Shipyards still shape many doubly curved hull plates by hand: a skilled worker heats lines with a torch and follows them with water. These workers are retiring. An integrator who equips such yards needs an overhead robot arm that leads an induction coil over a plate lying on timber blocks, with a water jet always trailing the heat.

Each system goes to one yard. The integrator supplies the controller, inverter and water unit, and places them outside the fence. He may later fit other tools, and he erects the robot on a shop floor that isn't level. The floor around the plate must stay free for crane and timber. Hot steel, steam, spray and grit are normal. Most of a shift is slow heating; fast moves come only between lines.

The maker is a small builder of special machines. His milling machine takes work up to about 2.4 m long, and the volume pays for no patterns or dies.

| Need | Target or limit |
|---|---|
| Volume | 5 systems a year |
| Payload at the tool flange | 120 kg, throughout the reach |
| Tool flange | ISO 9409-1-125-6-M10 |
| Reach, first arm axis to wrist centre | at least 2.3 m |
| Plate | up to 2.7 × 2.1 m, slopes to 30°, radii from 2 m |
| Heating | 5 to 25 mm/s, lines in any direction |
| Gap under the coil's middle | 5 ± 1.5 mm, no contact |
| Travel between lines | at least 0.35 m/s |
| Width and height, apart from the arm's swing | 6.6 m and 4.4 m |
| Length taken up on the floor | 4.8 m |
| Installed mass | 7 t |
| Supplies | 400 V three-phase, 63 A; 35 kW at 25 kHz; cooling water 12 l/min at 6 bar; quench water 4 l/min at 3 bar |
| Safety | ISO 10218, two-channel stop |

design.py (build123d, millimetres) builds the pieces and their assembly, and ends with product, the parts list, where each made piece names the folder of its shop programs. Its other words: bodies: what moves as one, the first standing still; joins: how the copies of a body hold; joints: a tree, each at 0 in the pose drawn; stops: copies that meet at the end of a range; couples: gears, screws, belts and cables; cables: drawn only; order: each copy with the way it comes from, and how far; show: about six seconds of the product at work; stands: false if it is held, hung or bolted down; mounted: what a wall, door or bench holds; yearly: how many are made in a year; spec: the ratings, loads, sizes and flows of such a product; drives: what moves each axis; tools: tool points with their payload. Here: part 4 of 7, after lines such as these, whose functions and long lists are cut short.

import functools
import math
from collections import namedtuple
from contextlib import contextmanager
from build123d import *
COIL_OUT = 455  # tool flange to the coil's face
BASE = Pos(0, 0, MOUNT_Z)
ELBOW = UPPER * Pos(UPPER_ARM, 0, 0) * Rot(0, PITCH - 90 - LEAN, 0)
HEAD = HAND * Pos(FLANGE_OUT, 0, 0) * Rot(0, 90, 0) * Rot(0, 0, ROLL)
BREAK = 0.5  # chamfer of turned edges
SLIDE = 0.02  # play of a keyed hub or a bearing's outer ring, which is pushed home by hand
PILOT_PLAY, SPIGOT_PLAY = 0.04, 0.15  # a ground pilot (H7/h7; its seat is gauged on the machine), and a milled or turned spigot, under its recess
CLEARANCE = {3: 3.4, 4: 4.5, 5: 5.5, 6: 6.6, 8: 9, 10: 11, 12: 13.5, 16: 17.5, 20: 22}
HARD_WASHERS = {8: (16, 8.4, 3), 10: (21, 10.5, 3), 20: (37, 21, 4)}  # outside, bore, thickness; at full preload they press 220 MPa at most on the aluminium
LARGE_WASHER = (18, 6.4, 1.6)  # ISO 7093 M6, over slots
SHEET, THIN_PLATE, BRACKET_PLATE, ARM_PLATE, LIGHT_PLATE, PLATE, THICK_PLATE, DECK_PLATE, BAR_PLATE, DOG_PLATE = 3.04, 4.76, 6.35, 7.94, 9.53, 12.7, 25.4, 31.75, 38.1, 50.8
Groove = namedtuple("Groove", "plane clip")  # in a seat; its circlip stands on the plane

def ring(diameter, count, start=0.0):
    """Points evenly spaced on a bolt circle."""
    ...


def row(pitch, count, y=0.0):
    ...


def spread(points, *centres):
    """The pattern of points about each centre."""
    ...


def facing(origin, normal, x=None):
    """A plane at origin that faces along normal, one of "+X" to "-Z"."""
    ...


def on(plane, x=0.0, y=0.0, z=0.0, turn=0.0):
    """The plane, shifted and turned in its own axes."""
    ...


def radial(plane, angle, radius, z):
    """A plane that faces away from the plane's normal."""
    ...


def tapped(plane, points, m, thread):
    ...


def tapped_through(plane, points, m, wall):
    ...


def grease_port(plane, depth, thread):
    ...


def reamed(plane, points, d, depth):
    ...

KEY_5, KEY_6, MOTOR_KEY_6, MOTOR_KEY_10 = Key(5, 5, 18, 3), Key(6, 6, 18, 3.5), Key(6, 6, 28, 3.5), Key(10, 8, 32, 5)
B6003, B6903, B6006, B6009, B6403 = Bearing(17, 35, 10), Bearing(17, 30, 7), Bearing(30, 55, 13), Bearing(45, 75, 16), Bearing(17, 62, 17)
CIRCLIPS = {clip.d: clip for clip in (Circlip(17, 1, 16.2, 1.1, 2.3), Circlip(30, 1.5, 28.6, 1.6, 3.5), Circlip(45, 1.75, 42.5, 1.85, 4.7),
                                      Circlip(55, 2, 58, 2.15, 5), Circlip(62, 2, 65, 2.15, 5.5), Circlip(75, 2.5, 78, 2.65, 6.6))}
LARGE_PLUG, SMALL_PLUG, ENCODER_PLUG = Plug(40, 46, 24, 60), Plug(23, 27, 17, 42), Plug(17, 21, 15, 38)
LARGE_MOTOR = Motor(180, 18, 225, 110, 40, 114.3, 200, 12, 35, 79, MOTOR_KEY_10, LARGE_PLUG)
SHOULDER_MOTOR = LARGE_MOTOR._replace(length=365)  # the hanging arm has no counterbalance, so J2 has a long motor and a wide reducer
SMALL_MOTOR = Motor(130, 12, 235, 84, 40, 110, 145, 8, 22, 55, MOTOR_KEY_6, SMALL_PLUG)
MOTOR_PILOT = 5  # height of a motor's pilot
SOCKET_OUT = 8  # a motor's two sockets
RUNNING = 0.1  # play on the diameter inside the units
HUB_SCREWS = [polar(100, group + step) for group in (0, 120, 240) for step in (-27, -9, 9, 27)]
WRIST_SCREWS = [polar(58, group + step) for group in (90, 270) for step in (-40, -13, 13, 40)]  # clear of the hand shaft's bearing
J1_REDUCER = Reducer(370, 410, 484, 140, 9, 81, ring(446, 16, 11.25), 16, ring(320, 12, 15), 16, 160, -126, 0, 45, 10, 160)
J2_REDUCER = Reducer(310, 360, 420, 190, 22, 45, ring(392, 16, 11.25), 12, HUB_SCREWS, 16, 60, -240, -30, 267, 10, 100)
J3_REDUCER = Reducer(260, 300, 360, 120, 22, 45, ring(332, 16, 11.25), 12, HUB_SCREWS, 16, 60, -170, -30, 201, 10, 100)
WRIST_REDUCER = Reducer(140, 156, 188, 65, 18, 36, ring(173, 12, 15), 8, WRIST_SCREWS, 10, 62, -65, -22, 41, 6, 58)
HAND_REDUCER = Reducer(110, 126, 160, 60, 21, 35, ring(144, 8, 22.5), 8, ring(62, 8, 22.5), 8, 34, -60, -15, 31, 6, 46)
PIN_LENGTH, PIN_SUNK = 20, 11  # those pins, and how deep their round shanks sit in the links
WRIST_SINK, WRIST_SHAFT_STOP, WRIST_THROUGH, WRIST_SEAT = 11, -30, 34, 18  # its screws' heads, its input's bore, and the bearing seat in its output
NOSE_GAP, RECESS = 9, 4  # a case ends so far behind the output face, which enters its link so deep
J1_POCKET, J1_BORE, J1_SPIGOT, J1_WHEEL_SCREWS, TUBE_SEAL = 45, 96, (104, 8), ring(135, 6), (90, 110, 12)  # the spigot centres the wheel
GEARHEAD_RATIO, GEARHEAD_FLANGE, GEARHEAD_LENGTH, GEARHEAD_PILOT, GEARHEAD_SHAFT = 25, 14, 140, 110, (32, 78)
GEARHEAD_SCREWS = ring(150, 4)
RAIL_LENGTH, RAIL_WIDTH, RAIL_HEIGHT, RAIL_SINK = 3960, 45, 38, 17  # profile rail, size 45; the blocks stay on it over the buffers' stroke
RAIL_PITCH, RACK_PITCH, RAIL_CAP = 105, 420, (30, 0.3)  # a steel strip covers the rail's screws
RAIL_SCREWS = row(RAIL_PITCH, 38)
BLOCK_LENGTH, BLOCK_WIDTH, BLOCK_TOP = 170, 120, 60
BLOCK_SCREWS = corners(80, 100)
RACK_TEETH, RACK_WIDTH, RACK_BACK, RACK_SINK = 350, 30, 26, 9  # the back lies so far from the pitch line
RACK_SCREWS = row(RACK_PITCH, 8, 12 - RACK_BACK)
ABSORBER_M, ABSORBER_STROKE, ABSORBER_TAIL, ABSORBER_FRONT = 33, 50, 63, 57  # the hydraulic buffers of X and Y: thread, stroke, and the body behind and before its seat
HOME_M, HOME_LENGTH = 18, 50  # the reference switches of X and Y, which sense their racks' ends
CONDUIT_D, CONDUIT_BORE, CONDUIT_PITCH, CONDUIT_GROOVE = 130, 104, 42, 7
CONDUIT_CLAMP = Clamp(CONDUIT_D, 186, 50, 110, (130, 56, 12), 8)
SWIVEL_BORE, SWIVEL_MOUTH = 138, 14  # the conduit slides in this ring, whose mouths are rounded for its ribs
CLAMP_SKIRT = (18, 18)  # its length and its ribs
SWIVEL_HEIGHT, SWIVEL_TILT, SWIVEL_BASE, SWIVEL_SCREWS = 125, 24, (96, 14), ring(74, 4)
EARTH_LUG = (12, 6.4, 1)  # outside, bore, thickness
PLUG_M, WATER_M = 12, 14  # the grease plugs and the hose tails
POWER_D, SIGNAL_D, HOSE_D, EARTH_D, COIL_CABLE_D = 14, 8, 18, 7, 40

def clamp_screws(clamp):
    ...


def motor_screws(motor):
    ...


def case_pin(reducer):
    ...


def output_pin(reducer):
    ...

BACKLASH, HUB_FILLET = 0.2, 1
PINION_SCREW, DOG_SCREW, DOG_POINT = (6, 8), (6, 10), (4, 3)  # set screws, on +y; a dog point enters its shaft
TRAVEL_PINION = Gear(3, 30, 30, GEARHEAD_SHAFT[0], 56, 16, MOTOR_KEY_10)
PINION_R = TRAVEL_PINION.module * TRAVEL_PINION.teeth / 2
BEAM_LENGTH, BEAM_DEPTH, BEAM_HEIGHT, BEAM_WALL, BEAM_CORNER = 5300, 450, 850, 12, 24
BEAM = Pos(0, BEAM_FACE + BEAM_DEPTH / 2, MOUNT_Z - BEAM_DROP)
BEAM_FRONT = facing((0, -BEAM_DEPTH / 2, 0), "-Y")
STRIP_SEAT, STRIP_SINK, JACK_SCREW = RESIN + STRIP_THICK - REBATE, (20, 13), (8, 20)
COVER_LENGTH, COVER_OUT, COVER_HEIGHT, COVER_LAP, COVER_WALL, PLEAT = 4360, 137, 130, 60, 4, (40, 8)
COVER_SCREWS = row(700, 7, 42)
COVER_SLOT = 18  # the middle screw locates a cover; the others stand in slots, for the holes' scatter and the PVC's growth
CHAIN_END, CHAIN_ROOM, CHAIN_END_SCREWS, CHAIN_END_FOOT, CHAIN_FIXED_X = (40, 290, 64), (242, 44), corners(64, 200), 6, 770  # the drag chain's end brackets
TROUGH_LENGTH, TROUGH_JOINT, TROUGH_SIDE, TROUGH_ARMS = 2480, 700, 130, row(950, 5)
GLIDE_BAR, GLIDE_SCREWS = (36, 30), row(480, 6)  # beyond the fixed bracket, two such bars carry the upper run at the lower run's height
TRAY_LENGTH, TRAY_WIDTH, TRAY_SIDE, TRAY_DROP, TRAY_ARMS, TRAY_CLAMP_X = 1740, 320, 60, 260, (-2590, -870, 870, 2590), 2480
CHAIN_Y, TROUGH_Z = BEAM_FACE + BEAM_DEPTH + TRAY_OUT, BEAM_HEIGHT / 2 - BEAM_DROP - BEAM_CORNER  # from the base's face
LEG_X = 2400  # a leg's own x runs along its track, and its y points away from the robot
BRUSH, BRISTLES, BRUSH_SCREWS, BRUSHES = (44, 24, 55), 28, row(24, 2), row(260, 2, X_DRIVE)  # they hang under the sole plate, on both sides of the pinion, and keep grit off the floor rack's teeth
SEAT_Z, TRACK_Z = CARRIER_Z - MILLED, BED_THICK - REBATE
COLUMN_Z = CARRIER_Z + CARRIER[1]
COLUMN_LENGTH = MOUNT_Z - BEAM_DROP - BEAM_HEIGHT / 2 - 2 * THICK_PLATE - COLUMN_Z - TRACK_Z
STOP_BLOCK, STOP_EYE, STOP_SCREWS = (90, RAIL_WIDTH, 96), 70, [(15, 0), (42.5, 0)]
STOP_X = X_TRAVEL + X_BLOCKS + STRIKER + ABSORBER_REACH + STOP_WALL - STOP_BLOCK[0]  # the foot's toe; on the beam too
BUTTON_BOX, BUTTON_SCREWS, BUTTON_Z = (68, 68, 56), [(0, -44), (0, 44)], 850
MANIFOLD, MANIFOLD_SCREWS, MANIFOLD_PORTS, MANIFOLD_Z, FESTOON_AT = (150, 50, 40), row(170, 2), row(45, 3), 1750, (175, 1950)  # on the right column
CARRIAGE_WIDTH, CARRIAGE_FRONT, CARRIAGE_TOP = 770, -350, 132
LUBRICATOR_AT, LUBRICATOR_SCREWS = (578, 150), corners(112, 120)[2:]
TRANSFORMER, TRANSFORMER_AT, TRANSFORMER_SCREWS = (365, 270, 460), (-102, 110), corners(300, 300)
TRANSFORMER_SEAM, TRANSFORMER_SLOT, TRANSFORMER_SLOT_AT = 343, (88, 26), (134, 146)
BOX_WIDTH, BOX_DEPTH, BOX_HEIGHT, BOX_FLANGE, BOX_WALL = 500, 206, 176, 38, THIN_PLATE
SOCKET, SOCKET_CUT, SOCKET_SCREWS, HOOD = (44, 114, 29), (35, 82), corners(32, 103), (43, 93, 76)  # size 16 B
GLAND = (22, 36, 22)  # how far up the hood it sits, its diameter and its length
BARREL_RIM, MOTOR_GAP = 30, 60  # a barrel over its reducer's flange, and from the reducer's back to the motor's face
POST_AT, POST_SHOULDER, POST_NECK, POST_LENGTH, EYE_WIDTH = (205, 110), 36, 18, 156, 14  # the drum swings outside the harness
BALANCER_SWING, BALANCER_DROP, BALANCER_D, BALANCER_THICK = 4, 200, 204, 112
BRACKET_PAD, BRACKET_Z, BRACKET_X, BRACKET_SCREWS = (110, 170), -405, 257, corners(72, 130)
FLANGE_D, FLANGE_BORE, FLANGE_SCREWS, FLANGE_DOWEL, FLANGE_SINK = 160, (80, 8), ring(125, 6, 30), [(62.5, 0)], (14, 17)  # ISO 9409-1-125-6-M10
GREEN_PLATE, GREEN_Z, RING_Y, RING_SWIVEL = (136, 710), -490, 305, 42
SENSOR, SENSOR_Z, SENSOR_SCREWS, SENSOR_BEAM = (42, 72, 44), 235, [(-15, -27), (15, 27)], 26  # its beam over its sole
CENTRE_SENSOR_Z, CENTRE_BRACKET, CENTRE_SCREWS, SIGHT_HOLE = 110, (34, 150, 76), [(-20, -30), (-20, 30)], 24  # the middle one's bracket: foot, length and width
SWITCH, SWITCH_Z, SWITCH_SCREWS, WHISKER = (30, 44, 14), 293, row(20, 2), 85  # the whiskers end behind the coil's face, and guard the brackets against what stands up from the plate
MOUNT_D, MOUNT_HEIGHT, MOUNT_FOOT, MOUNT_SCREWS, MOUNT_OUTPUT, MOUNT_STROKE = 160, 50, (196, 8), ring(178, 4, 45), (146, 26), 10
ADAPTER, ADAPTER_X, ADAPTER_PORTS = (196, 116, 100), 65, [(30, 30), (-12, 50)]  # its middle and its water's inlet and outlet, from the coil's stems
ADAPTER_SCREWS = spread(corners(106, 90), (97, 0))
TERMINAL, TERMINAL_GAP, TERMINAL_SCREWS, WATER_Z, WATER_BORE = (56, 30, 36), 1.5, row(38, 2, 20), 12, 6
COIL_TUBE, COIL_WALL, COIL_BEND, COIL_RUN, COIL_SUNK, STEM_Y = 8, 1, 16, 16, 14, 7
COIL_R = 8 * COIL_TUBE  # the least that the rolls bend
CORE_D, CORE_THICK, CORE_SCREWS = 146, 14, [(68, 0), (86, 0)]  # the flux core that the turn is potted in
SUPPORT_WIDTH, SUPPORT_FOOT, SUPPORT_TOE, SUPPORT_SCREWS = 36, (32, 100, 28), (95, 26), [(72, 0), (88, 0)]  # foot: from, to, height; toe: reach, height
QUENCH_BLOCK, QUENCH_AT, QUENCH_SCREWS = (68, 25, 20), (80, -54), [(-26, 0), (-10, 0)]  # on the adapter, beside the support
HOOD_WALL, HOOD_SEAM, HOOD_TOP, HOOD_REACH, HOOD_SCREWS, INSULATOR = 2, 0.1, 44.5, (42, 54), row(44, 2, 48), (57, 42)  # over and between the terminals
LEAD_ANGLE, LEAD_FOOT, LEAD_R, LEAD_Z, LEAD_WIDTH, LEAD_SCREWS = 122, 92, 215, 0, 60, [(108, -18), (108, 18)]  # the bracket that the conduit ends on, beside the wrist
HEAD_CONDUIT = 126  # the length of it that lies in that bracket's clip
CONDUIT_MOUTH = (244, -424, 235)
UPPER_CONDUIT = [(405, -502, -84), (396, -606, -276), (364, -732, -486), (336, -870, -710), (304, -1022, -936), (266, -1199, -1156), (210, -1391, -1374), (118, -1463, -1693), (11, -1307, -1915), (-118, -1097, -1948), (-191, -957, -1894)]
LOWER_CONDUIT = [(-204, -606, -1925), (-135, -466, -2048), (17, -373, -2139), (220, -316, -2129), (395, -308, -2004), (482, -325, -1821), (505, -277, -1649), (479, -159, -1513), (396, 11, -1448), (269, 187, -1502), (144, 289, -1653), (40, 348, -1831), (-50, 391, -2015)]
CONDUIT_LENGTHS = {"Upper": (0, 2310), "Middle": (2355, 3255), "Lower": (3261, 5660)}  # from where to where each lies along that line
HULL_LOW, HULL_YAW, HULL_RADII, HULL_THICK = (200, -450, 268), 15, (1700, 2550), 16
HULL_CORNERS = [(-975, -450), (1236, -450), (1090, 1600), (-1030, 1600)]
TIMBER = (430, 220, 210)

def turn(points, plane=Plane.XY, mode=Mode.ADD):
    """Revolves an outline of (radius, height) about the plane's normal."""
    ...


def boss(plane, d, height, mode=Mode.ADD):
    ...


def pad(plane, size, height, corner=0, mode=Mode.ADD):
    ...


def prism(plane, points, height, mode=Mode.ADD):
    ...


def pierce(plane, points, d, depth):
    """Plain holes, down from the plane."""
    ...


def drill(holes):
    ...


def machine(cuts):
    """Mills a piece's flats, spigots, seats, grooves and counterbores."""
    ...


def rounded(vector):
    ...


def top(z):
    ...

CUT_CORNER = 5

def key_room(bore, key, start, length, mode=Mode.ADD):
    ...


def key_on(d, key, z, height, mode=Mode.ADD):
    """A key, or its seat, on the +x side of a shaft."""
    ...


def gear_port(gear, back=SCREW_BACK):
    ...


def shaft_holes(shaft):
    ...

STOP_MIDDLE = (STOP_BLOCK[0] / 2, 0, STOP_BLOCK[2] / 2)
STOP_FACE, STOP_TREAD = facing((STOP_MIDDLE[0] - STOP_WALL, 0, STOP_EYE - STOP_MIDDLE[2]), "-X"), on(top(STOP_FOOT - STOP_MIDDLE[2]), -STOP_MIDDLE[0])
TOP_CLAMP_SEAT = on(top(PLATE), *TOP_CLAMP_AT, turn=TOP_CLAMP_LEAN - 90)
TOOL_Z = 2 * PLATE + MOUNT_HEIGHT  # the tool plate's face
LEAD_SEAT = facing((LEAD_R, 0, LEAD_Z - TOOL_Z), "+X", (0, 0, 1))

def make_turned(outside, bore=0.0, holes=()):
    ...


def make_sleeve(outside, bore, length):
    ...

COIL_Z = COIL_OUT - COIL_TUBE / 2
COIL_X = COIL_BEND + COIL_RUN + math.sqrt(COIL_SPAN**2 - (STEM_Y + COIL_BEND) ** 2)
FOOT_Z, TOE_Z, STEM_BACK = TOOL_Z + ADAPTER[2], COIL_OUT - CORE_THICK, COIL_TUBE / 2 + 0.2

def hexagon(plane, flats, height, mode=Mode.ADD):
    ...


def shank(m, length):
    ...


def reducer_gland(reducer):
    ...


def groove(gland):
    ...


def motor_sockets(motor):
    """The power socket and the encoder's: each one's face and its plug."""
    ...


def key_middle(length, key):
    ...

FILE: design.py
def make_rotor(motor):
    end, shaft, journal, core = motor.shaft_length, (motor.shaft - SLIDE) / 2, (motor.shaft + 5) / 2, 0.23 * motor.square - 0.5
    front, back, tail = -motor.flange - 22, 14 - 0.72 * motor.length, -motor.length - motor.cap_length + 14
    collar = -motor.flange - 4 - RUNNING
    with BuildPart() as rotor:
        turn([(0, end), (shaft - 1, end), (shaft, end - 1), (shaft, MOTOR_PILOT), (journal, MOTOR_PILOT), (journal, collar), (journal + 4, collar), (journal + 4, front), (core, front), (core, back), (journal, back),
              (journal, 1 - motor.length), (5.5, 1 - motor.length), (5.5, tail), (0, tail)])
        key_on(motor.shaft, motor.key, key_middle(end, motor.key), motor.key.h)
    return rotor.part


def make_motor_plug(plug):
    """An angled plug; its lead leaves along +x."""
    r, thread, crown = plug.d / 2, plug.thread / 2, plug.height + 0.45 * plug.d
    with BuildPart() as part:
        turn([(0, 1 - SOCKET_OUT), (thread, 1 - SOCKET_OUT), (thread, 0), (r, 0), (r, crown, r / 2), (0, crown)])
        turn([(0, 0), (0.7 * r, 0), (0.7 * r, r + 10), (0.85 * r, r + 10), (0.85 * r, plug.reach - 3), (0.85 * r - 3, plug.reach), (0, plug.reach)], facing((0, 0, plug.height), "+X"))
    return part.part


# ================================================================ Reducers and gearheads

SEAL_WIDTH, SEAL_FIT, SEAL_SQUEEZE, J1_SCALLOP = 6, 0.15, 0.12, 38


def main_bearing_size(reducer):
    """Its outside diameter and its width."""
    return (reducer.output + reducer.body) / 2, reducer.length // 6


def rear_seal(reducer):
    """The room for it: only the J1 reducer's back faces a dry room."""
    return SEAL_WIDTH if reducer is J1_REDUCER else 0


def main_bearing_places(reducer):
    return [Pos(0, 0, z) for z in (-NOSE_GAP - SEAL_WIDTH - main_bearing_size(reducer)[1], rear_seal(reducer) - reducer.length)]


WRIST_CASE_HOLES = tapped_through(facing((0, 0, -WRIST_REDUCER.back), "-Z"), WRIST_REDUCER.case_holes, 8, WRIST_REDUCER.back - WRIST_REDUCER.front)
ARM_OUTPUT_HOLES, HAND_OUTPUT_HOLES = tapped(top(0), HUB_SCREWS, 16, 34), tapped(top(0), HAND_REDUCER.output_holes, 8, 18)
J1_INPUT_HOLES = tapped(top(0), J1_WHEEL_SCREWS, 10, 25)
J1_PORT = radial(top(0), 90, J1_REDUCER.flange / 2 - 1, -66)
J1_CASE_HOLES = [grease_port(J1_PORT, (J1_REDUCER.flange - J1_REDUCER.output) / 2, 12)]
OUTPUT_GROOVE = Groove(top(B6006.width - WRIST_SEAT), CIRCLIPS[B6006.outside])


def make_reducer_case(reducer):
    (seat, width), body, flange, bore = main_bearing_size(reducer), (reducer.body - PILOT_PLAY) / 2, reducer.flange / 2, reducer.output / 2 + 1
    step, rear = -NOSE_GAP - SEAL_WIDTH - width, width + rear_seal(reducer) - reducer.length
    nose = [(body, -NOSE_GAP), (body, -reducer.front)] if reducer.front > NOSE_GAP else []
    with BuildPart() as case:
        turn([(seat / 2, -NOSE_GAP), *nose, (flange, -reducer.front), (flange, -reducer.back), (body, -reducer.back), (body, 1 - reducer.length), (body - 1, -reducer.length),
              (seat / 2, -reducer.length), (seat / 2, rear), (bore, rear), (bore, step), (seat / 2, step)])
        groove(reducer_gland(reducer))
        pierce(facing((0, 0, -reducer.back), "-Z"), [case_pin(reducer)], reducer.pin, PIN_SUNK)
        if reducer is WRIST_REDUCER:
            drill([h._replace(depth=h.depth - 4, thread=h.depth - 4.1) for h in WRIST_CASE_HOLES])
        else:
            pierce(top(-reducer.front), reducer.case_holes, CLEARANCE[reducer.case_m], reducer.back - reducer.front)
        if reducer is J1_REDUCER:
            with BuildSketch(top(-reducer.front)):
                with PolarLocations(math.hypot(*reducer.case_holes[0]) + 22, 16, 11.25):
                    SlotCenterToCenter(40, J1_SCALLOP)
            extrude(amount=-J1_POCKET, mode=Mode.SUBTRACT)
            boss(J1_PORT, 20, 2, Mode.SUBTRACT)
            drill(J1_CASE_HOLES)
    return case.part


def make_main_bearing(reducer):
    return make_sleeve(main_bearing_size(reducer)[0], reducer.output + RUNNING, main_bearing_size(reducer)[1])


def make_reducer_seal(reducer):
    """As it is before it is fitted: tight in the case, its lip pressing on the output."""
    with BuildPart() as seal:
        shaft, seat = reducer.output / 2, main_bearing_size(reducer)[0] / 2 + SEAL_FIT
        back, lip = 1 - NOSE_GAP - SEAL_WIDTH, shaft - SEAL_SQUEEZE * (seat - shaft)
        turn([(shaft + 1.5, -NOSE_GAP), (seat, -NOSE_GAP), (seat, back), (shaft + 1.5, back), (lip, back + 1.5), (lip, back + 3.5)])
    return seal.part


def thrust_collar(reducer, play=0.0):
    """The collar that keeps the input gear in the output, from its rear to its front."""
    r, z = (reducer.inlet + play) / 2, -reducer.length * 0.75
    return [(r, z - play), (r + 3, z - play), (r + 3, z + 8 + play), (r, z + 8 + play)]


def make_reducer_output(reducer):
    """The carrier with its cranks and cycloid discs."""
    outer, bore, front = (reducer.output - PILOT_PLAY) / 2, (reducer.inlet + RUNNING) / 2, reducer.inlet_to + RUNNING
    seat, back, wall = (B6006.outside + SLIDE) / 2, -reducer.length, reducer.inlet_from - 0.5
    mouth = {J1_REDUCER.ratio: [(bore, 0)], WRIST_REDUCER.ratio: [(bore, front), (24, front), (24, -WRIST_SEAT), (seat, -WRIST_SEAT), (seat, 0)]}.get(reducer.ratio, [(bore, front), (0, front), (0, 0)])
    rear = [(TUBE_SEAL[1] / 2, back), (TUBE_SEAL[1] / 2, back + TUBE_SEAL[2]), (J1_BORE / 2, back + TUBE_SEAL[2]), (J1_BORE / 2, wall), (bore, wall)] if rear_seal(reducer) else [(bore, back)]
    with BuildPart() as output:
        turn([(outer - BREAK, 0), (outer, -BREAK), (outer, back), *rear, *thrust_collar(reducer, RUNNING), *mouth])
        pierce(top(0), [output_pin(reducer)], reducer.pin, PIN_SUNK)
        if reducer in (J2_REDUCER, J3_REDUCER, HAND_REDUCER):
            drill(HAND_OUTPUT_HOLES if reducer is HAND_REDUCER else ARM_OUTPUT_HOLES)
        else:
            pierce(top(0), reducer.output_holes, CLEARANCE[reducer.output_m], reducer.length)
        if reducer is WRIST_REDUCER:
            pierce(facing((0, 0, -reducer.length), "-Z"), reducer.output_holes, 17, WRIST_SINK)
            machine([OUTPUT_GROOVE])
    return output.part

def make_reducer_input(reducer, bore, bore_to, key=None, through=0.0):
    """The input gear: the shaft that drives it enters from behind, up to bore_to."""
    outer, spigot, height = reducer.inlet / 2, (J1_SPIGOT[0] - PILOT_PLAY) / 2, J1_SPIGOT[1]
    with BuildPart() as gear:
        inside = [(bore / 2, bore_to), (through / 2, bore_to), (through / 2, reducer.inlet_to)] if key else [(bore / 2, reducer.inlet_to)]
        turn([(outer, reducer.inlet_to), *thrust_collar(reducer)[::-1], (outer, reducer.inlet_from), (bore / 2 + BREAK, reducer.inlet_from), (bore / 2, reducer.inlet_from + BREAK), *inside])
        if key:
            key_room(bore, key, reducer.inlet_from, bore_to - reducer.inlet_from, Mode.SUBTRACT)
        else:
            turn([(bore / 2, 0), (spigot, 0), (spigot, height - BREAK), (spigot - BREAK, height), (bore / 2, height)])
            drill(J1_INPUT_HOLES)
    return gear.part


def make_arm_input(reducer):
    """The motor's keyed shaft slides into it."""
    return make_reducer_input(reducer, LARGE_MOTOR.shaft, LARGE_MOTOR.shaft_length + 3 - reducer.length - MOTOR_GAP, LARGE_MOTOR.key)


GEARHEAD_BACK = facing((0, 0, -GEARHEAD_LENGTH), "-Z")
GEARHEAD_HOLES = tapped(GEARHEAD_BACK, motor_screws(SMALL_MOTOR), 8, 17)
GEARHEAD_STAGES = (-20, -68, 92, 40)  # the planet stages: their front and back, their diameter and the coupling's


def coupling_collar(play=0.0):
    """Where the input's own bearing holds it, from its front to its rear."""
    r, z = (GEARHEAD_STAGES[3] + play) / 2, GEARHEAD_STAGES[1] - 10
    return [(r, z + play), (r + 3, z + play), (r + 3, z - 8 - play), (r, z - 8 - play)]


def make_gearhead_case():
    front, back, stages, coupling = GEARHEAD_STAGES
    with BuildPart() as case:
        turn([(0, MOTOR_PILOT), (GEARHEAD_PILOT / 2, MOTOR_PILOT), (GEARHEAD_PILOT / 2, 0), (83, 0), (83, -GEARHEAD_FLANGE), (58, -GEARHEAD_FLANGE), (58, 1 - GEARHEAD_LENGTH), (0, 1 - GEARHEAD_LENGTH)])
        pad(GEARHEAD_BACK.offset(-28), (SMALL_MOTOR.square, SMALL_MOTOR.square), 28, 10)
        neck, room, recess = (coupling + RUNNING) / 2, (stages + RUNNING) / 2, MOTOR_PILOT + 1 - GEARHEAD_LENGTH
        turn([(0, MOTOR_PILOT), (neck, MOTOR_PILOT), (neck, front), (room, front), (room, back), (neck, back), *coupling_collar(RUNNING), (neck, recess), (SMALL_MOTOR.pilot / 2, recess), (SMALL_MOTOR.pilot / 2, -GEARHEAD_LENGTH), (0, -GEARHEAD_LENGTH)], mode=Mode.SUBTRACT)
        pierce(top(0), GEARHEAD_SCREWS, CLEARANCE[8], GEARHEAD_FLANGE)
        drill(GEARHEAD_HOLES)
    return case.part


def make_gearhead_output():
    (d, length), (front, back, stages, coupling) = GEARHEAD_SHAFT, GEARHEAD_STAGES
    shaft = (d - SLIDE) / 2
    with BuildPart() as output:
        turn([(0, length), (shaft - 1, length), (shaft, length - 1), (shaft, length - 46), (coupling / 2, length - 46), (coupling / 2, front - RUNNING), (stages / 2, front - RUNNING), (stages / 2, back + RUNNING), (0, back + RUNNING)])
        key_on(d, MOTOR_KEY_10, key_middle(length, MOTOR_KEY_10), MOTOR_KEY_10.h)
    return output.part


def make_gearhead_input():
    start, end, r = MOTOR_PILOT + 2 - GEARHEAD_LENGTH, GEARHEAD_STAGES[1] - 0.5, GEARHEAD_STAGES[3] / 2
    deep = SMALL_MOTOR.shaft_length + 2 - GEARHEAD_LENGTH
    with BuildPart() as coupling:
        turn([(0, end), (r, end), *coupling_collar(), (r, start), (SMALL_MOTOR.shaft / 2, start), (SMALL_MOTOR.shaft / 2, deep), (0, deep)])
        key_room(SMALL_MOTOR.shaft, SMALL_MOTOR.key, start, deep - start, Mode.SUBTRACT)
    return coupling.part


# ================================================================ Rails, racks and covers

BLOCK_HOLES = tapped(top(BLOCK_TOP), BLOCK_SCREWS, 12, 19)


def rail_section(play=0.0):
    half = RAIL_WIDTH / 2 + play
    side = [(half, 0), (half, 12), (half - 6, 18), (half - 6, 24), (half, 30), (half, 34), (half - 4, RAIL_HEIGHT + play)]
    return side + [(-y, z) for y, z in side[::-1]]


def make_rail():
    with BuildPart() as rail:
        prism(Plane.YZ.offset(-RAIL_LENGTH / 2), rail_section(), RAIL_LENGTH)
        pierce(top(RAIL_HEIGHT), RAIL_SCREWS, 20, RAIL_SINK)
        pierce(top(RAIL_HEIGHT), RAIL_SCREWS, 14, RAIL_HEIGHT)
    return rail.part


def make_rail_cap():
    with BuildPart() as cap:
        pad(top(RAIL_HEIGHT), (RAIL_LENGTH, RAIL_CAP[0]), RAIL_CAP[1])
    return cap.part


def make_rail_block():
    with BuildPart() as block:
        pad(top(9), (BLOCK_LENGTH, 86), BLOCK_TOP - 10)
        pad(top(BLOCK_TOP - 26), (128, BLOCK_WIDTH), 26)
        prism(Plane.YZ.offset(-BLOCK_LENGTH / 2), rail_section(RUNNING / 2), BLOCK_LENGTH, Mode.SUBTRACT)
        pad(top(RAIL_HEIGHT), (BLOCK_LENGTH, RAIL_CAP[0] + RUNNING), RAIL_CAP[1] + RUNNING / 2, mode=Mode.SUBTRACT)
        drill([h._replace(depth=h.thread + 1) for h in BLOCK_HOLES])
    return block.part


def make_rack():
    """Its pitch line lies along x, its teeth point to +y, and a gap lies at x = 0."""
    m = TRAVEL_PINION.module
    pitch, slope = math.pi * m, math.tan(math.radians(20))
    tooth = [(side * (pitch / 4 - BACKLASH / 4 - y * slope), y) for side, y in ((-1, -1.25 * m), (-1, m), (1, m), (1, -1.25 * m))]
    half = RACK_TEETH * pitch / 2
    edge = [(-half, -1.25 * m), *spread(tooth, *row(pitch, RACK_TEETH)), (half, -1.25 * m), (half, -RACK_BACK), (-half, -RACK_BACK)]
    with BuildPart() as holes:
        for x, y in RACK_SCREWS:
            turn([(0, 0), (4.5, 0), (4.5, RACK_WIDTH - RACK_SINK), (7, RACK_WIDTH - RACK_SINK), (7, RACK_WIDTH), (0, RACK_WIDTH)], on(top(0), x, y))
    with BuildPart() as rack:
        extrude(Face(Wire.make_polygon(edge)), RACK_WIDTH, (0, 0, 1))
        add(holes.part, mode=Mode.SUBTRACT)
    return rack.part


BRUSH_HOLES = tapped(top(0), BRUSH_SCREWS, 6, 22)


def make_rack_brush():
    """It hangs under z = 0. Its bristles, on +y, are drawn as the teeth's tips bend them back; free, they are 6 longer and reach into the gaps."""
    width, thick, height = BRUSH
    reach = PINION_R - TRAVEL_PINION.module - RUNNING
    with BuildPart() as brush:
        pad(top(-height), (width, thick), height, 3)
        pad(on(top(-height), 0, reach / 2), (width - 6, reach), BRISTLES)
        drill(BRUSH_HOLES)
    return brush.part


def make_way_cover():
    """A stiff pleated apron over a rail, from the beam's front edge."""
    (pitch, depth), half = PLEAT, COVER_LENGTH / 2
    front = [(k * pitch / 2 - half, depth * (k % 2) - COVER_OUT) for k in range(2 * COVER_LENGTH // pitch + 1)]
    with BuildPart() as cover:
        pad(on(top(0), 0, (COVER_LAP - COVER_OUT) / 2), (COVER_LENGTH, COVER_OUT + COVER_LAP), COVER_WALL)
        with BuildSketch():
            for x, y in COVER_SCREWS:
                with Locations((x, y)):
                    SlotOverall(COVER_SLOT, CLEARANCE[6]) if x else Circle(CLEARANCE[6] / 2)
        extrude(amount=COVER_WALL, mode=Mode.SUBTRACT)
        extrude(Face(Wire.make_polygon(front + [(x, y + COVER_WALL) for x, y in front[::-1]])), COVER_HEIGHT - COVER_WALL, (0, 0, -1))
    return cover.part


# ================================================================ Boxes, plugs and switches: each stands on z = 0

LUG = 4  # the lugs that they are screwed down by


def make_housing(size, screws, m, corner=4, wall=0.0, lug=LUG):
    """A box on a foot plate that takes its screws."""
    foot = [max(side, 2 * max(abs(p[k]) for p in screws) + 2.6 * m) for k, side in enumerate(size[:2])]
    with BuildPart() as box:
        pad(top(0), size[:2], size[2], corner)
        fillet(box.faces().sort_by(Axis.Z)[-1].edges(), corner / 2)
        pad(top(0), foot, lug, corner)
        pierce(top(lug), screws, CLEARANCE[m], lug)
        if wall:
            pad(top(size[2] - 24), (size[0] + 6, size[1] + 6), 6, corner + 3)
    return box.part


def make_transformer():
    """Its lid has a seam, and its front a slot for the hoses."""
    with BuildPart() as box:
        add(make_housing(TRANSFORMER, TRANSFORMER_SCREWS, 10, 8))
        with BuildSketch(top(TRANSFORMER_SEAM)):
            Rectangle(TRANSFORMER[0] + 2, TRANSFORMER[1] + 2)
            RectangleRounded(TRANSFORMER[0] - 6, TRANSFORMER[1] - 6, 5, mode=Mode.SUBTRACT)
        extrude(amount=3, mode=Mode.SUBTRACT)
        pad(on(facing((0, -TRANSFORMER[1] / 2, 0), "-Y"), *TRANSFORMER_SLOT_AT, -6), TRANSFORMER_SLOT, 6, 4, Mode.SUBTRACT)
    return box.part


def make_manifold():
    """The hoses of the drag chain end on top, and the festoon's couple on underneath."""
    with BuildPart() as block:
        add(make_housing(MANIFOLD, MANIFOLD_SCREWS, 6))
        for side, way in ((1, "+Y"), (-1, "-Y")):
            for x, _ in MANIFOLD_PORTS:
                boss(facing((x, side * MANIFOLD[1] / 2, MANIFOLD[2] / 2), way), HOSE_D + 6, 20)
    return block.part


def make_chain_end():
    """The lines run through it along x."""
    with BuildPart() as bracket:
        pad(top(0), CHAIN_END[:2], CHAIN_END[2], 4)
        pad(top(0), (2 * CHAIN_END_SCREWS[0][0] + 20, 2 * CHAIN_END_SCREWS[0][1] + 30), CHAIN_END_FOOT, 6)
        pad(facing((-CHAIN_END[0] / 2, 0, CHAIN_END[2] / 2), "+X"), CHAIN_ROOM, CHAIN_END[0], 4, Mode.SUBTRACT)
        pierce(top(CHAIN_END_FOOT), CHAIN_END_SCREWS, CLEARANCE[6], CHAIN_END_FOOT)
    return bracket.part


GLIDE_HOLES = tapped(facing((0, 0, 0), "-Z"), GLIDE_SCREWS, 6, 20)


def make_glide_bar():
    """Its ends are bevelled, so that the chain runs up on it."""
    half, (width, height) = TROUGH_LENGTH / 2, GLIDE_BAR
    end = [(half - 30, -height / 2), (half, 5 - height / 2), (half, height / 2 - 5), (half - 30, height / 2)]
    with BuildPart() as bar:
        prism(top(0), end + [(-x, -y) for x, y in end], width)
        drill(GLIDE_HOLES)
    return bar.part


def make_home_switch():
    """With its lock nut, which stands on z = 0."""
    with BuildPart() as switch:
        turn([*shank(HOME_M, HOME_LENGTH), (HOME_M / 2, 10), (0, 10)])
        hexagon(top(0), 24, 4)
    return switch.part


def make_key_switch():
    """Its bezel stands on the panel, at z = 0."""
    with BuildPart() as switch:
        turn([(0, -16), (11, -16), (11, 0), (15, 0), (15, 7.5), (13.5, 9), (0, 9)])
        pad(top(9), (2, 8), 14)
        pad(facing((-1, 0, 32), "+X"), (24, 20), 2, 7)
    return switch.part


def make_key_contacts():
    """With the ring nut, behind the box's wall."""
    with BuildPart() as contacts:
        boss(top(-12), 28.6, 12 - BOX_WALL)
        pad(top(-20), (30, 34), 8)
        pad(top(-45), (10, 40), 25)
        pierce(top(0), [(0, 0)], 22, 16)
    return contacts.part


def make_stop_button():
    return make_turned([(11, BUTTON_BOX[2]), (11, BUTTON_BOX[2] + 18), (20, BUTTON_BOX[2] + 22), (20, BUTTON_BOX[2] + 32, 5), (10, BUTTON_BOX[2] + 35)])


def make_lubricator():
    with BuildPart() as pump:
        y = LUBRICATOR_SCREWS[0][1]
        pad(on(top(0), 0, y), (138, 40), 8, 6)
        pad(on(top(0), 0, y), (84, 44), 76, 8)
        pad(on(top(0), 0, -2), (30, 100), 12)
        turn([(0, 0), (33, 0), (33, 70, 8), (22, 70), (20, 66), (0, 66)], on(top(0), 0, 46))
        pierce(top(8), LUBRICATOR_SCREWS, CLEARANCE[8], 8)
    return pump.part


def make_lubricator_cup():
    with BuildPart() as cup:
        boss(facing((0, LUBRICATOR_SCREWS[0][1] + 22, 40), "+Y"), 44, 51)
    return cup.part


def make_socket():
    with BuildPart() as socket:
        pad(top(0), SOCKET[:2], LUG, 5)
        pad(top(0), HOOD[:2], SOCKET[2], 4)
        pad(top(-18), (SOCKET_CUT[0] - 4, SOCKET_CUT[1] - 4), 18, CUT_CORNER)
        pad(top(10), (HOOD[0] + 14, 72), SOCKET[2] - 10, 3)
        pierce(top(LUG), SOCKET_SCREWS, CLEARANCE[4], LUG)
    return socket.part


def make_hood():
    rise, d, length = GLAND
    with BuildPart() as hood:
        pad(top(SOCKET[2]), HOOD[:2], HOOD[2], 4)
        fillet(hood.faces().sort_by(Axis.Z)[-1].edges(), 2)
        turn([(0, 0), (d / 2 + 1, 0), (d / 2 + 1, 6), (d / 2, 6), (d / 2, length, 4), (0, length)], on(top(SOCKET[2] + HOOD[2]), 0, rise))
    return hood.part


def make_switch():
    """Its lead enters on -y, and its whisker points to +y."""
    with BuildPart() as switch:
        pad(top(0), SWITCH[:2], SWITCH[2], 2)
        turn([(0, 0), (6, 0), (6, 10), (3, 14), (3, 30), (1.5, 32), (1.5, WHISKER), (0, WHISKER)], facing((0, SWITCH[1] / 2, SWITCH[2] / 2), "+Y"))
        pierce(top(SWITCH[2]), SWITCH_SCREWS, CLEARANCE[4], SWITCH[2])
    return switch.part


def make_sensor():
    """Its lead enters on -y, and its window looks along +y."""
    with BuildPart() as sensor:
        pad(top(0), SENSOR[:2], SENSOR[2], 4)
        pad(facing((0, SENSOR[1] / 2 - 1.5, SENSOR_BEAM), "+Y"), (16, 28), 1.5, 3, Mode.SUBTRACT)
        turn([(0, 0), (10, 0), (10, 16, 3), (0, 16)], facing((0, -SENSOR[1] / 2, SENSOR[2] / 2), "-Y"))
        pierce(top(SENSOR[2]), SENSOR_SCREWS, CLEARANCE[5], SENSOR[2])
    return sensor.part


CORE_HOLES = tapped(facing((0, 0, TOE_Z), "-Z"), CORE_SCREWS, 5, 9.5)


def make_core():
    """In the coil's axes, with the groove for the turn, the notch for its neck and the hole that the middle laser looks through."""
    r, half = CORE_D / 2, COIL_TUBE / 2 + 0.1
    with BuildPart() as core:
        turn([(0, TOE_Z), (r, TOE_Z, 3), (r, COIL_OUT), (0, COIL_OUT)], on(top(0), COIL_X))
        turn([(COIL_R - half, COIL_OUT + 1), (COIL_R - half, COIL_Z - half, 4), (COIL_R + half, COIL_Z - half, 4), (COIL_R + half, COIL_OUT + 1)], on(top(0), COIL_X), Mode.SUBTRACT)
        pad(on(top(COIL_Z - half), COIL_X - r), (44, 76), COIL_TUBE + 1, 4, Mode.SUBTRACT)
        pierce(top(COIL_OUT), [(COIL_X, 0)], SIGHT_HOLE, CORE_THICK)
        drill([h._replace(depth=h.thread + 1.5) for h in CORE_HOLES])
    return core.part


TERMINAL_PLACES = [Pos(0, 0, ADAPTER[2]) * Rot(0, 0, a) for a in (0, 180)]
ADAPTER_SIDES = [facing((x, side * ADAPTER[1] / 2, z), way) for (x, z), side, way in zip(ADAPTER_PORTS, (-1, 1), ("-Y", "+Y"))]  # the coil's water comes back through its windings
ADAPTER_HOLES = [h for place in TERMINAL_PLACES for h in tapped(Plane(place), TERMINAL_SCREWS, 6, 13)] + [h for port in ADAPTER_SIDES for h in tapped(port, [(0, 0)], WATER_M, 12)] + tapped(top(ADAPTER[2]), SUPPORT_SCREWS, 6, 19)
ADAPTER_HOLES += [h for place in TERMINAL_PLACES for h in tapped(Plane(place), HOOD_SCREWS, 4, 10)]
QUENCH_SEAT, CENTRE_FOOT = on(top(ADAPTER[2]), *QUENCH_AT, turn=-90), on(top(ADAPTER[2]), COIL_X + SENSOR_BEAM)
ADAPTER_HOLES += tapped(QUENCH_SEAT, QUENCH_SCREWS, 6, 13) + tapped(CENTRE_FOOT, CENTRE_SCREWS, 6, 13)
MOUNT_HOLES = tapped(top(MOUNT_HEIGHT), FLANGE_SCREWS, 10, 18) + reamed(top(MOUNT_HEIGHT), FLANGE_DOWEL, 10, 14)


def make_mount_case():
    with BuildPart() as case:
        rim = MOUNT_HEIGHT - MOUNT_STROKE
        turn([(0, 0), (MOUNT_FOOT[0] / 2, 0), (MOUNT_FOOT[0] / 2, MOUNT_FOOT[1]), (MOUNT_D / 2, MOUNT_FOOT[1]), (MOUNT_D / 2, rim, 3), (0, rim)])
        boss(top(MOUNT_HEIGHT - MOUNT_OUTPUT[1]), MOUNT_OUTPUT[0] + RUNNING, MOUNT_OUTPUT[1], Mode.SUBTRACT)
        pierce(top(MOUNT_FOOT[1]), MOUNT_SCREWS, CLEARANCE[8], MOUNT_FOOT[1])
    return case.part


def make_mount_output():
    """It repeats the tool flange's screws and dowel, ISO 9409-1-125-6-M10."""
    r, thick = MOUNT_OUTPUT[0] / 2, MOUNT_OUTPUT[1]
    return make_turned([(r, MOUNT_HEIGHT - thick), (r, MOUNT_HEIGHT - BREAK), (r - BREAK, MOUNT_HEIGHT)], 0, MOUNT_HOLES)


def make_adapter():
    with BuildPart() as adapter:
        pad(on(top(0), ADAPTER_X), ADAPTER[:2], ADAPTER[2], 8)
        pierce(top(ADAPTER[2]), ADAPTER_SCREWS, CLEARANCE[6], ADAPTER[2])
        drill(ADAPTER_HOLES)
    return adapter.part


# ================================================================ Conduit, clamps and balancer


def collar(plane, bore, outside, width, mouth=2):
    """A ring about the plane's normal."""
    turn([(bore / 2, -width / 2, mouth), (outside / 2, -width / 2, 5), (outside / 2, width / 2, 5), (bore / 2, width / 2, mouth)], plane)


def make_clamp(clamp):
    """A hinged clamp on its foot; what it holds runs along x. The conduit's have a ribbed skirt and three rivets."""
    with BuildPart() as part:
        pad(top(0), clamp.foot[:2], clamp.foot[2], 6)
        pad(top(0), (clamp.width - 10, clamp.foot[1] - 6), clamp.height - clamp.bore / 2 - 2)
        collar(facing((0, 0, clamp.height), "+X"), clamp.bore, clamp.outside, clamp.width)
        pad(on(top(clamp.height - clamp.width / 4), 0, clamp.outside / 2), (clamp.width - 12, 18), clamp.width / 2, 3)
        if clamp.bore >= CONDUIT_D:
            face, (length, ribs) = facing((clamp.width / 2, 0, clamp.height), "+X"), CLAMP_SKIRT
            turn([(clamp.bore / 2 + 3, -1), (clamp.bore / 2 + 14, -1), (clamp.bore / 2 + 8, length), (clamp.bore / 2 + 3, length)], face)
            for k in range(ribs):
                pad(radial(face, 360 * k / ribs, clamp.bore / 2 + 6, length / 2 - 2), (5, length), 10)
            for angle in (45, 90, 135):
                boss(radial(face, angle, clamp.outside / 2 - 1, -clamp.width / 2), 13, 4)
        pierce(top(clamp.foot[2]), clamp_screws(clamp), CLEARANCE[clamp.m], clamp.foot[2])
    return part.part


SWIVEL_RING = Pos(0, 0, SWIVEL_HEIGHT) * Rot(0, 0, -RING_SWIVEL) * Rot(0, SWIVEL_TILT, 0)  # as its ball joint is locked
SWIVEL_SLIT, SWIVEL_EARS = 3, (26, 30, 27)  # a screw across the slit closes the ring round the conduit, which slides in it
SWIVEL_EAR = on(Plane(SWIVEL_RING), 0, CONDUIT_CLAMP.outside / 2 + 5, SWIVEL_EARS[2] / 2)
SWIVEL_JAW = (SWIVEL_EARS[2] - SWIVEL_SLIT) / 2
SWIVEL_HOLES = tapped(facing((0, 0, 0), "-Z"), SWIVEL_SCREWS, 8, SWIVEL_BASE[1]) + tapped(SWIVEL_EAR.offset(-SWIVEL_JAW - SWIVEL_SLIT), [(0, 0)], 6, SWIVEL_JAW)


def make_swivel_ring():
    with BuildPart() as swivel:
        turn([(0, 0), (SWIVEL_BASE[0] / 2, 0), (SWIVEL_BASE[0] / 2, SWIVEL_BASE[1], 3), (28, SWIVEL_BASE[1]), (28, 30), (22, 54), (0, 54)])
        ring_plane = Plane(SWIVEL_RING * facing((0, 0, 0), "+X").location)
        collar(ring_plane, SWIVEL_BORE, CONDUIT_CLAMP.outside - 4, 42, SWIVEL_MOUTH)
        pad(on(Plane(SWIVEL_RING), 0, 0, -CONDUIT_CLAMP.outside / 2 - 4), (36, 70), 18, 8)
        pad(on(SWIVEL_EAR, 0, -6, -SWIVEL_EARS[2]), SWIVEL_EARS[:2], SWIVEL_EARS[2], 5)
        pad(SWIVEL_EAR.offset(-SWIVEL_JAW - SWIVEL_SLIT), (60, 80), SWIVEL_SLIT, mode=Mode.SUBTRACT)
        pierce(SWIVEL_EAR, [(0, 0)], CLEARANCE[6], SWIVEL_JAW)
        pierce(SWIVEL_EAR, [(0, 0)], 6, SWIVEL_EARS[2])
        boss(ring_plane.offset(-30), SWIVEL_BORE, 60, Mode.SUBTRACT)
        pierce(top(SWIVEL_BASE[1]), SWIVEL_SCREWS, 8, SWIVEL_BASE[1])
    return swivel.part


def heading(place, axis=(1, 0, 0)):
    """Where an axis of the place points."""
    return (place * Pos(*axis)).position - place.position


TOP_CLAMP = facing((0, CARRIAGE_FRONT + PLATE, 0), "-Y").location * TOP_CLAMP_SEAT.location
SWIVELS = [facing((BRACKET_X, y, GREEN_Z - LIGHT_PLATE), "-Z").location for y in (-RING_Y, RING_Y)]
HEAD_CLAMP = Pos(0, 0, TOOL_Z) * Rot(0, 0, LEAD_ANGLE) * LEAD_SEAT.location


def smooth(points, start, end):
    """A smooth line through the points, with its way at each end."""
    return Edge.make_spline([Vector(p) for p in points], [Vector(way).normalized() for way in (start, end)], scale=False)


def conduit_lines():
    """The middle line of each length. The whole runs square through the carriage's clip, the ring and the head's clip."""
    clip, guide = BASE * TOP_CLAMP * Pos(0, 0, CONDUIT_CLAMP.height), ELBOW * SWIVELS[0] * SWIVEL_RING
    entry, end = (HEAD * HEAD_CLAMP * Pos(x, 0, CONDUIT_CLAMP.height) for x, _ in row(HEAD_CONDUIT, 2))
    neck = Edge.make_tangent_arc(clip.position, -heading(clip), BASE.position + CONDUIT_MOUTH)
    bights = [smooth([a.position, *[BASE.position + p for p in points], b.position], heading(a), heading(b)) for a, points, b in ((clip, UPPER_CONDUIT, guide), (guide, LOWER_CONDUIT, entry))]
    whole = Wire([Edge.make_three_point_arc(neck @ 1, neck @ 0.5, neck @ 0), *bights])
    return {**{name: whole.trim(*[at / whole.length for at in ends]) for name, ends in CONDUIT_LENGTHS.items()}, "Head": Wire([Edge.make_line(entry.position, end.position)])}


CONDUIT_LINES = conduit_lines()
CONDUIT_BODIES = {"Upper": "carriage", "Middle": "forearm", "Lower": "forearm", "Head": "flange"}


def cross_planes(line, distances, side):
    """Planes square to the line, whose x axes start toward side and follow it without twisting."""
    planes, x = [], Vector(side)
    for distance in distances:
        way = line.tangent_at(distance / line.length)
        x = (x - way * x.dot(way)).normalized()
        planes.append(Plane(line.position_at(distance / line.length), x, way))
    return planes


def make_conduit(line, windows=None, cuff=0):
    """One link for each pitch, with a row of windows on the side named."""
    count = round(line.length / CONDUIT_PITCH)
    pitch, crest = line.length / count, CONDUIT_D / 2
    link = [(0, crest - CONDUIT_GROOVE), (0.14, crest - 1), (0.8, crest)]
    rings = [((k + f) * pitch, r if k else r + cuff) for k in range(count) for f, r in link] + [(line.length, link[0][1])]
    planes = cross_planes(line, [d for d, _ in rings], -Vector(windows or (0, 1, 0.1)))
    with BuildPart() as conduit:
        add(Solid.make_loft([Wire.make_circle(r, plane) for plane, (_, r) in zip(planes, rings)], ruled=True))
        bore = [planes[0].offset(-1), *planes[len(link) : -1 : len(link)], planes[-1].offset(1)]
        add(Solid.make_loft([Wire.make_circle(CONDUIT_BORE / 2, plane) for plane in bore], ruled=True), mode=Mode.SUBTRACT)
        if windows:
            slots = [Plane(p.origin + p.z_dir * (0.33 * pitch) - p.x_dir * 40, p.z_dir, -p.x_dir) for p in planes[1 + (5 if cuff else 0) * len(link) :: len(link)]]
            add([Solid.make_cylinder(0.24 * pitch, 40, slot) for slot in slots], mode=Mode.SUBTRACT)
    return conduit.part


def make_hanger():
    """A collar on the conduit, which runs along x, with an eye on top."""
    with BuildPart() as hanger:
        collar(facing((0, 0, 0), "+X"), CONDUIT_D, CONDUIT_D + 36, 40)
        pad(top(CONDUIT_D / 2 + 4), (40, 70), 30, 6)
        collar(facing((0, 0, CONDUIT_D / 2 + 44), "+X"), 14, 38, 12)
    return hanger.part


HOOK_DROP = BALANCER_DROP + BALANCER_D / 2 + 138


def make_balancer():
    """It hangs by its eye, which lies about y at the origin."""
    r, half = BALANCER_D / 2, BALANCER_THICK / 2
    with BuildPart() as balancer:
        turn([(POST_NECK / 2 + 0.3, -EYE_WIDTH / 2), (22, -EYE_WIDTH / 2), (22, EYE_WIDTH / 2), (POST_NECK / 2 + 0.3, EYE_WIDTH / 2)], facing((0, 0, 0), "-Y"))
        turn([(0, -18), (6, -18), (6, -58), (15, -62), (15, -88), (26, r - BALANCER_DROP - 8), (0, r - BALANCER_DROP - 8)])
        turn([(0, -half), (r - 22, -half, 20), (r, -half + 30, 20), (r, half - 30, 20), (r - 22, half, 20), (30, half), (30, half + 8), (12, half + 8), (12, half + 20), (0, half + 20)], facing((0, 0, -BALANCER_DROP), "-Y"))
        drum = facing((0, 0, -BALANCER_DROP), "-Y")
        boss(drum.offset(-3), BALANCER_D + 6, 6)
        for at in ring(84, 4, 45):
            hexagon(on(drum, *at, half - 1), 10, 5)
        low = -BALANCER_DROP - r
        turn([(0, low + 10), (16, low + 10), (16, low - 26), (12, low - 26), (12, low - 44), (4, low - 48), (4, low - 58), (0, low - 58)])
        with BuildSketch(facing((0, 4, 42 - HOOK_DROP), "-Y")):
            SlotOverall(84, 42, 90)
            SlotOverall(68, 26, 90, mode=Mode.SUBTRACT)
        extrude(amount=8)
    return balancer.part


# ================================================================ The work

HULL = Pos(*HULL_LOW) * Rot(0, 0, HULL_YAW)


def hull_curve(drop):
    """The trough's two arcs, so far under its top face, from left to right."""
    left, right = [[(side * (r + drop) * math.sin(a), r - (r + drop) * math.cos(a)) for a in (0.9, 0.45, 0)] for side, r in zip((-1, 1), HULL_RADII)]
    ThreePointArc(*left)
    ThreePointArc(*right)
    return left[0], right[0]


def over_hull(drop):
    """All that lies above a face of the plate."""
    with BuildPart() as above:
        with BuildSketch(Plane(HULL * Plane.XZ.location)):
            with BuildLine():
                left, right = hull_curve(drop)
                Polyline(right, (right[0], 2000), (left[0], 2000), left)
            make_face()
        extrude(amount=3000, both=True)
    return above.part


def make_hull_plate():
    skin = over_hull(HULL_THICK) - over_hull(0)
    with BuildPart() as plate:
        prism(top(0), HULL_CORNERS, 1000)
        add(skin, mode=Mode.INTERSECT)
    return plate.part


def make_timber():
    with BuildPart() as block:
        pad(top(0), TIMBER[:2], TIMBER[2])
        chamfer(block.edges(), 8)
    return block.part


def make_chock(x, y, blocks):
    """A timber sawn to the plate's underside, on its stack."""
    plate = over_hull(HULL_THICK)
    with BuildPart() as chock:
        pad(on(top(blocks * TIMBER[2]), x, y), TIMBER[:2], TIMBER[2])
        add(plate, mode=Mode.SUBTRACT)
    return chock.part

# ================================================================ Where each copy stands, in the order of assembly

# Cap screws are grade 12.9, but those on the coil and its support, which are A4. All go in with a threadlocker that also seals the holes into grease.
# Covers, reducers' outputs and the forearm's flange lie on anaerobic flange sealant. "glue" is retaining compound, resin on the coil and under the strips, or a cover strip's own adhesive.
PLACES, BODIES, JOINS, SCREW_SIZES = {}, {"frame": []}, [], set()
ORDER = []
benches = [ORDER]
AXES = {"+X": (1, 0, 0), "-X": (-1, 0, 0), "+Y": (0, 1, 0), "-Y": (0, -1, 0), "+Z": (0, 0, 1), "-Z": (0, 0, -1)}
FLIP = Rot(180, 0, 0)


def stand(piece, body, place):
    """Lists one more copy of the piece, and gives its name."""
    PLACES.setdefault(piece, []).append(place)
    name = f"{piece}-{len(PLACES[piece])}"
    BODIES.setdefault(body, []).append(name)
    return name


def step(names, place=None, way="+Z", travel=0):
    """Copies that go in together, from a side of the place."""
    benches[-1].append({"put": list(names), **({"from": rounded(heading(place, AXES[way])), "travel": travel} if travel else {})})


def join(name, how, *others):
    JOINS.extend([name, other, how] for other in others)


def fit(piece, body, place, way="+Z", travel=0, weld=(), press=()):
    name = stand(piece, body, place)
    step([name], place, way, travel)
    join(name, "weld", *weld)
    join(name, "press", *press)
    return name


@contextmanager
def group(name, place, way, travel):
    """What is built aside, and then put in as one."""
    benches.append([])
    yield
    ORDER.append({"group": name, "steps": benches.pop()})
    step([f"@{name}"], place, way, travel)


def bolt(body, face, points, m, length, singly=False, approach=2, washer=False):
    """Cap screws whose heads bear on the face, or on hardened washers there; singly, where they stand round something."""
    SCREW_SIZES.add((m, length))
    lift = HARD_WASHERS[m][2] if washer else 0
    for batch in [[p] for p in points] if singly else [points]:
        if washer:
            step([stand(f"Hardened washer M{m}", body, face * Pos(*p)) for p in batch], face, "+Z", length + approach)
        step([stand(f"Screw M{m}x{length}", body, face * Pos(*p, lift)) for p in batch], face, "+Z", length + approach)


def up(z):
    return Pos(0, 0, z)


def grease_plugs(body, link, ports):
    for port in ports:
        fit("Grease plug", body, link * port.location, "+Z", 12)


def bolt_in_slots(body, face, points, length):
    step([stand("Large washer M6", body, face * Pos(*p)) for p in points], face, "+Z", 5)
    bolt(body, face * up(LARGE_WASHER[2]), points, 6, length)


def dowel(body, face, at, d, link):
    """It is pressed into the link's face with its lands square to the line to the pilot, and clocks what is put on there."""
    fit(f"Diamond pin {d}x{PIN_LENGTH}", body, face * Pos(*at, -PIN_SUNK), "+Z", PIN_SUNK + 2, press=[link])


def earth(body, face, at):
    """A screw that holds nothing but an earth lead's lug, on bare metal."""
    fit("Earth lug", body, face * Pos(*at), "+Z", 5)
    bolt(body, face * up(EARTH_LUG[2]), [at], 6, 12)


def meshed(place, gear, other_place, other):
    """The place, turned so that the gear's teeth fall between those of the other."""

    def pitches(here, there, teeth):
        seen = (here.inverse() * there * up(1)).position
        return math.atan2(seen.Y, seen.X) / math.tau * teeth

    sense = -1 if heading(place, AXES["+Z"]).dot(heading(other_place, AXES["+Z"])) < -0.5 else 1
    return place * Rot(0, 0, (pitches(place, other_place, gear.teeth) + sense * pitches(other_place, place, other.teeth) - 0.5) % 1 * 360 / gear.teeth)


def bearing(name, place, way, travel, body, shaft, seat_body):
    """Both rings. The inner one goes on its shaft first, up to a shoulder or circlip; then the outer one slides into its seat."""
    rings = [stand(f"Bearing {name} {side} ring", ring_body, place) for side, ring_body in (("inner", body), ("outer", seat_body))]
    step(rings, place, way, travel)
    join(rings[0], "press", shaft)


def shaft_clip(body, line, shaft, which, way):
    z = shaft.clips[which]
    fit(f"Circlip {shaft.d}", body, line * up(z), way, (shaft.length - z if way == "+Z" else z) + 5)


def bore_clip(body, link, groove, travel):
    fit(f"Circlip {groove.clip.d}", body, link * groove.plane.location, "+Z", travel)


def dog_screw(body, line, shaft, travel):
    """Its point holds a hub in its place along the shaft."""
    fit("Dog screw", body, line * shaft_holes(shaft)[0].plane.location * up(DOG_SCREW[1] - DOG_POINT[1]), "+Z", travel)


def keyed_pinion(piece, gear, body, place, travel):
    """It slides on a bought unit's keyed shaft, and its set screw's tip holds it there."""
    pinion, wall = fit(piece, body, place, "-Z", travel), (gear.hub - gear.bore + SLIDE) / 2
    fit("Set screw M6x8", body, place * gear_port(gear).location * up(PINION_SCREW[1] - wall), "+Z", wall + 2)
    return pinion


def key(body, place, shaft, seat, name):
    at = place * facing((shaft.d / 2 - shaft.key.sunk, 0, shaft.seats[seat]), "+X", (0, 0, 1)).location
    fit(f"Key {shaft.key.w}x{shaft.key.length}", body, at, "+Z", shaft.key.sunk + 1, press=[name])


JOINTS, COUPLES, DRIVES, STOPS, MOTOR_LEADS = [], [], [], [], {}


def hinge(name, on_body, moves, place, axis="+Z", **more):
    JOINTS.append({"name": name, "type": "hinge", "on": on_body, "moves": moves, "at": rounded(place.position), "axis": rounded(heading(place, AXES[axis])), **more})


def spindle(body, on_body, place, axis="+Z"):
    """A rotor or a shaft, which turns all round."""
    hinge(body, on_body, body, place, axis)


def couple(follows, drive, ratio, *between, unit=False):
    COUPLES.append({"follows": follows, "drive": drive, "ratio": round(ratio, 6), "between": list(between), **({"unit": True} if unit else {})})


def servo(axis, motor, body, place, shaft, pinion=None, plugs=(0, 0)):
    """A motor with its plugs, and its pinion if it has one; shaft is the place of its rotor. Gives its case and its rotor."""
    size, rotor_body = {LARGE_MOTOR: "Large", SHOULDER_MOTOR: "Shoulder", SMALL_MOTOR: "Small"}[motor], f"{axis} rotor"
    with group(f"{axis} motor", place, "-Z", 130 if pinion else motor.shaft_length + 5):
        parts = [stand(f"{size} motor {part}", body, place) for part in ("case", "stator", "brake", "encoder", "O-ring")] + [stand(f"{size} motor rotor", rotor_body, shaft)]
        step(parts)
        MOTOR_LEADS[axis] = [(body, place * face.location * Rot(0, 0, angle), plug) for (face, plug), angle in zip(motor_sockets(motor), plugs)]
        for _, face, plug in MOTOR_LEADS[axis]:
            fit({LARGE_PLUG: "Large motor plug", SMALL_PLUG: "Motor plug", ENCODER_PLUG: "Encoder plug"}[plug], body, face, "+Z", SOCKET_OUT + 2)
        if pinion:
            keyed_pinion(f"{axis} pinion", pinion[0], rotor_body, pinion[1], motor.shaft_length)
    bolt(body, place * up(-motor.flange) * FLIP, motor_screws(motor), motor.m, 25 if motor is SMALL_MOTOR else 35, True)
    spindle(rotor_body, body, place)
    return parts[0], parts[-1]


def reducer_parts(name, reducer, fixed, output, inlet, way=None, travel=0):
    """Case, output and input, each as (body, place). Gives the output's copy and the input's."""
    body, place = fixed
    parts = [*[stand(f"{name} reducer {part}", body, place) for part in ("case", "seal", "O-ring")], *[stand(f"{name} reducer bearing", body, place * at) for at in main_bearing_places(reducer)]]
    if rear_seal(reducer):
        parts.append(stand(f"{name} reducer seal", body, place * up(-reducer.length - NOSE_GAP) * FLIP))
    moving = stand(f"{name} reducer output", *output), stand(f"{name} reducer input", *inlet)
    step([*parts, *moving], place, way or "+Z", travel)
    return moving


def drive(joint, motor, rated, peak, speed, **more):
    DRIVES.append({"joint": joint, "by": list(motor), "rated": rated, "peak": peak, "speed": speed, "brake": True, **more})


# ---------------------------------------------------------------- Tracks: the same rails, rack and drive serve both travels


def lay_rail(body, place):
    rail = fit("Rail", body, place, "+Z", 10)
    bolt(body, place * up(RAIL_HEIGHT - RAIL_SINK), RAIL_SCREWS, 12, 35)
    join(fit("Rail cap", body, place, "+Z", 5), "glue", rail)
    return rail


def run_blocks(body, rail, spacing):
    for side, way in ((-1, "-X"), (1, "+X")):
        fit("Rail block", body, rail * Pos(side * spacing), way, RAIL_LENGTH / 2 - spacing + BLOCK_LENGTH)


def end_stops(body, rail):
    """Gives the buffers' plungers at the rail's -x and +x end."""
    buffers = []
    for angle in (180, 0):
        block = rail * Rot(0, 0, angle) * Pos(STOP_X) * Pos(*STOP_MIDDLE)
        fit("End stop", body, block, "+Z", 10)
        bolt(body, block * STOP_TREAD.location, STOP_SCREWS, 12, 40)
        seat = block * STOP_FACE.location
        case, plunger = (stand(part, body, seat) for part in ("Buffer", "Buffer plunger"))
        step([case, plunger], seat, "+Z", ABSORBER_TAIL + 2)
        buffers.append(plunger)
    return buffers


def lay_rack(body, track, pinion_y):
    place = track * Pos(0, pinion_y + PINION_R) * Rot(0, 0, 180)
    rack = fit("Rack", body, place, "+Z", 10)
    bolt(body, place * up(RACK_WIDTH - RACK_SINK), RACK_SCREWS, 8, 35)
    return rack


def travel_drive(axis, slide, sense, body, track, pinion_y, rack, turn_by=0):
    """Pinion, gearhead and motor; sense is 1 if the slide runs along the track's +x."""
    case = track * Pos(0, pinion_y, SEAT_Z) * FLIP
    pinion = track * Pos(0, pinion_y, SEAT_Z - GEARHEAD_SHAFT[1]) * Rot(0, 0, 90)
    motor = case * up(-GEARHEAD_LENGTH) * Rot(0, 0, turn_by)
    with group(f"{axis} gearhead", case, "-Z", GEARHEAD_SHAFT[1] + 5):
        output, inlet = stand("Gearhead output", f"{axis} pinion", pinion * up(GEARHEAD_SHAFT[1]) * FLIP), stand("Gearhead input", f"{axis} rotor", motor * up(GEARHEAD_LENGTH))
        step([stand("Gearhead case", body, case), output, inlet])
        wheel = keyed_pinion("Travel pinion", TRAVEL_PINION, f"{axis} pinion", pinion, 50)
    bolt(body, case * up(-GEARHEAD_FLANGE) * FLIP, GEARHEAD_SCREWS, 8, 35, True, GEARHEAD_LENGTH - GEARHEAD_FLANGE)
    parts = servo(axis, SMALL_MOTOR, body, motor, motor)
    spindle(f"{axis} pinion", body, case)
    couple(f"{axis} pinion", slide, -sense * 180 / (math.pi * PINION_R), wheel, rack)
    couple(f"{axis} rotor", f"{axis} pinion", GEARHEAD_RATIO, inlet, output, unit=True)
    return parts


LEGS = {side: Pos(sign * LEG_X, BEAM.position.Y, TRACK_Z) * Rot(0, 0, -90 * sign) for side, sign in (("right", 1), ("left", -1))}
COLUMN_MIDDLE, COLUMN_TOP = up(COLUMN_Z + COLUMN_LENGTH / 2), up(COLUMN_Z + COLUMN_LENGTH)
BEAM_TRACK = BEAM * BEAM_FRONT.location * up(STRIP_SEAT)
TROUGH = BASE * Pos(0, CHAIN_Y, TROUGH_Z)
TRAY, ALONG_BEAM = TROUGH * up(-TRAY_DROP), Rot(0, 0, -90)
BEAM_ENDS = {side: BEAM * Rot(0, 0, angle) * facing((BEAM_LENGTH / 2, 0, 0), "+X").location for side, angle in ((1, 0), (-1, 180))}
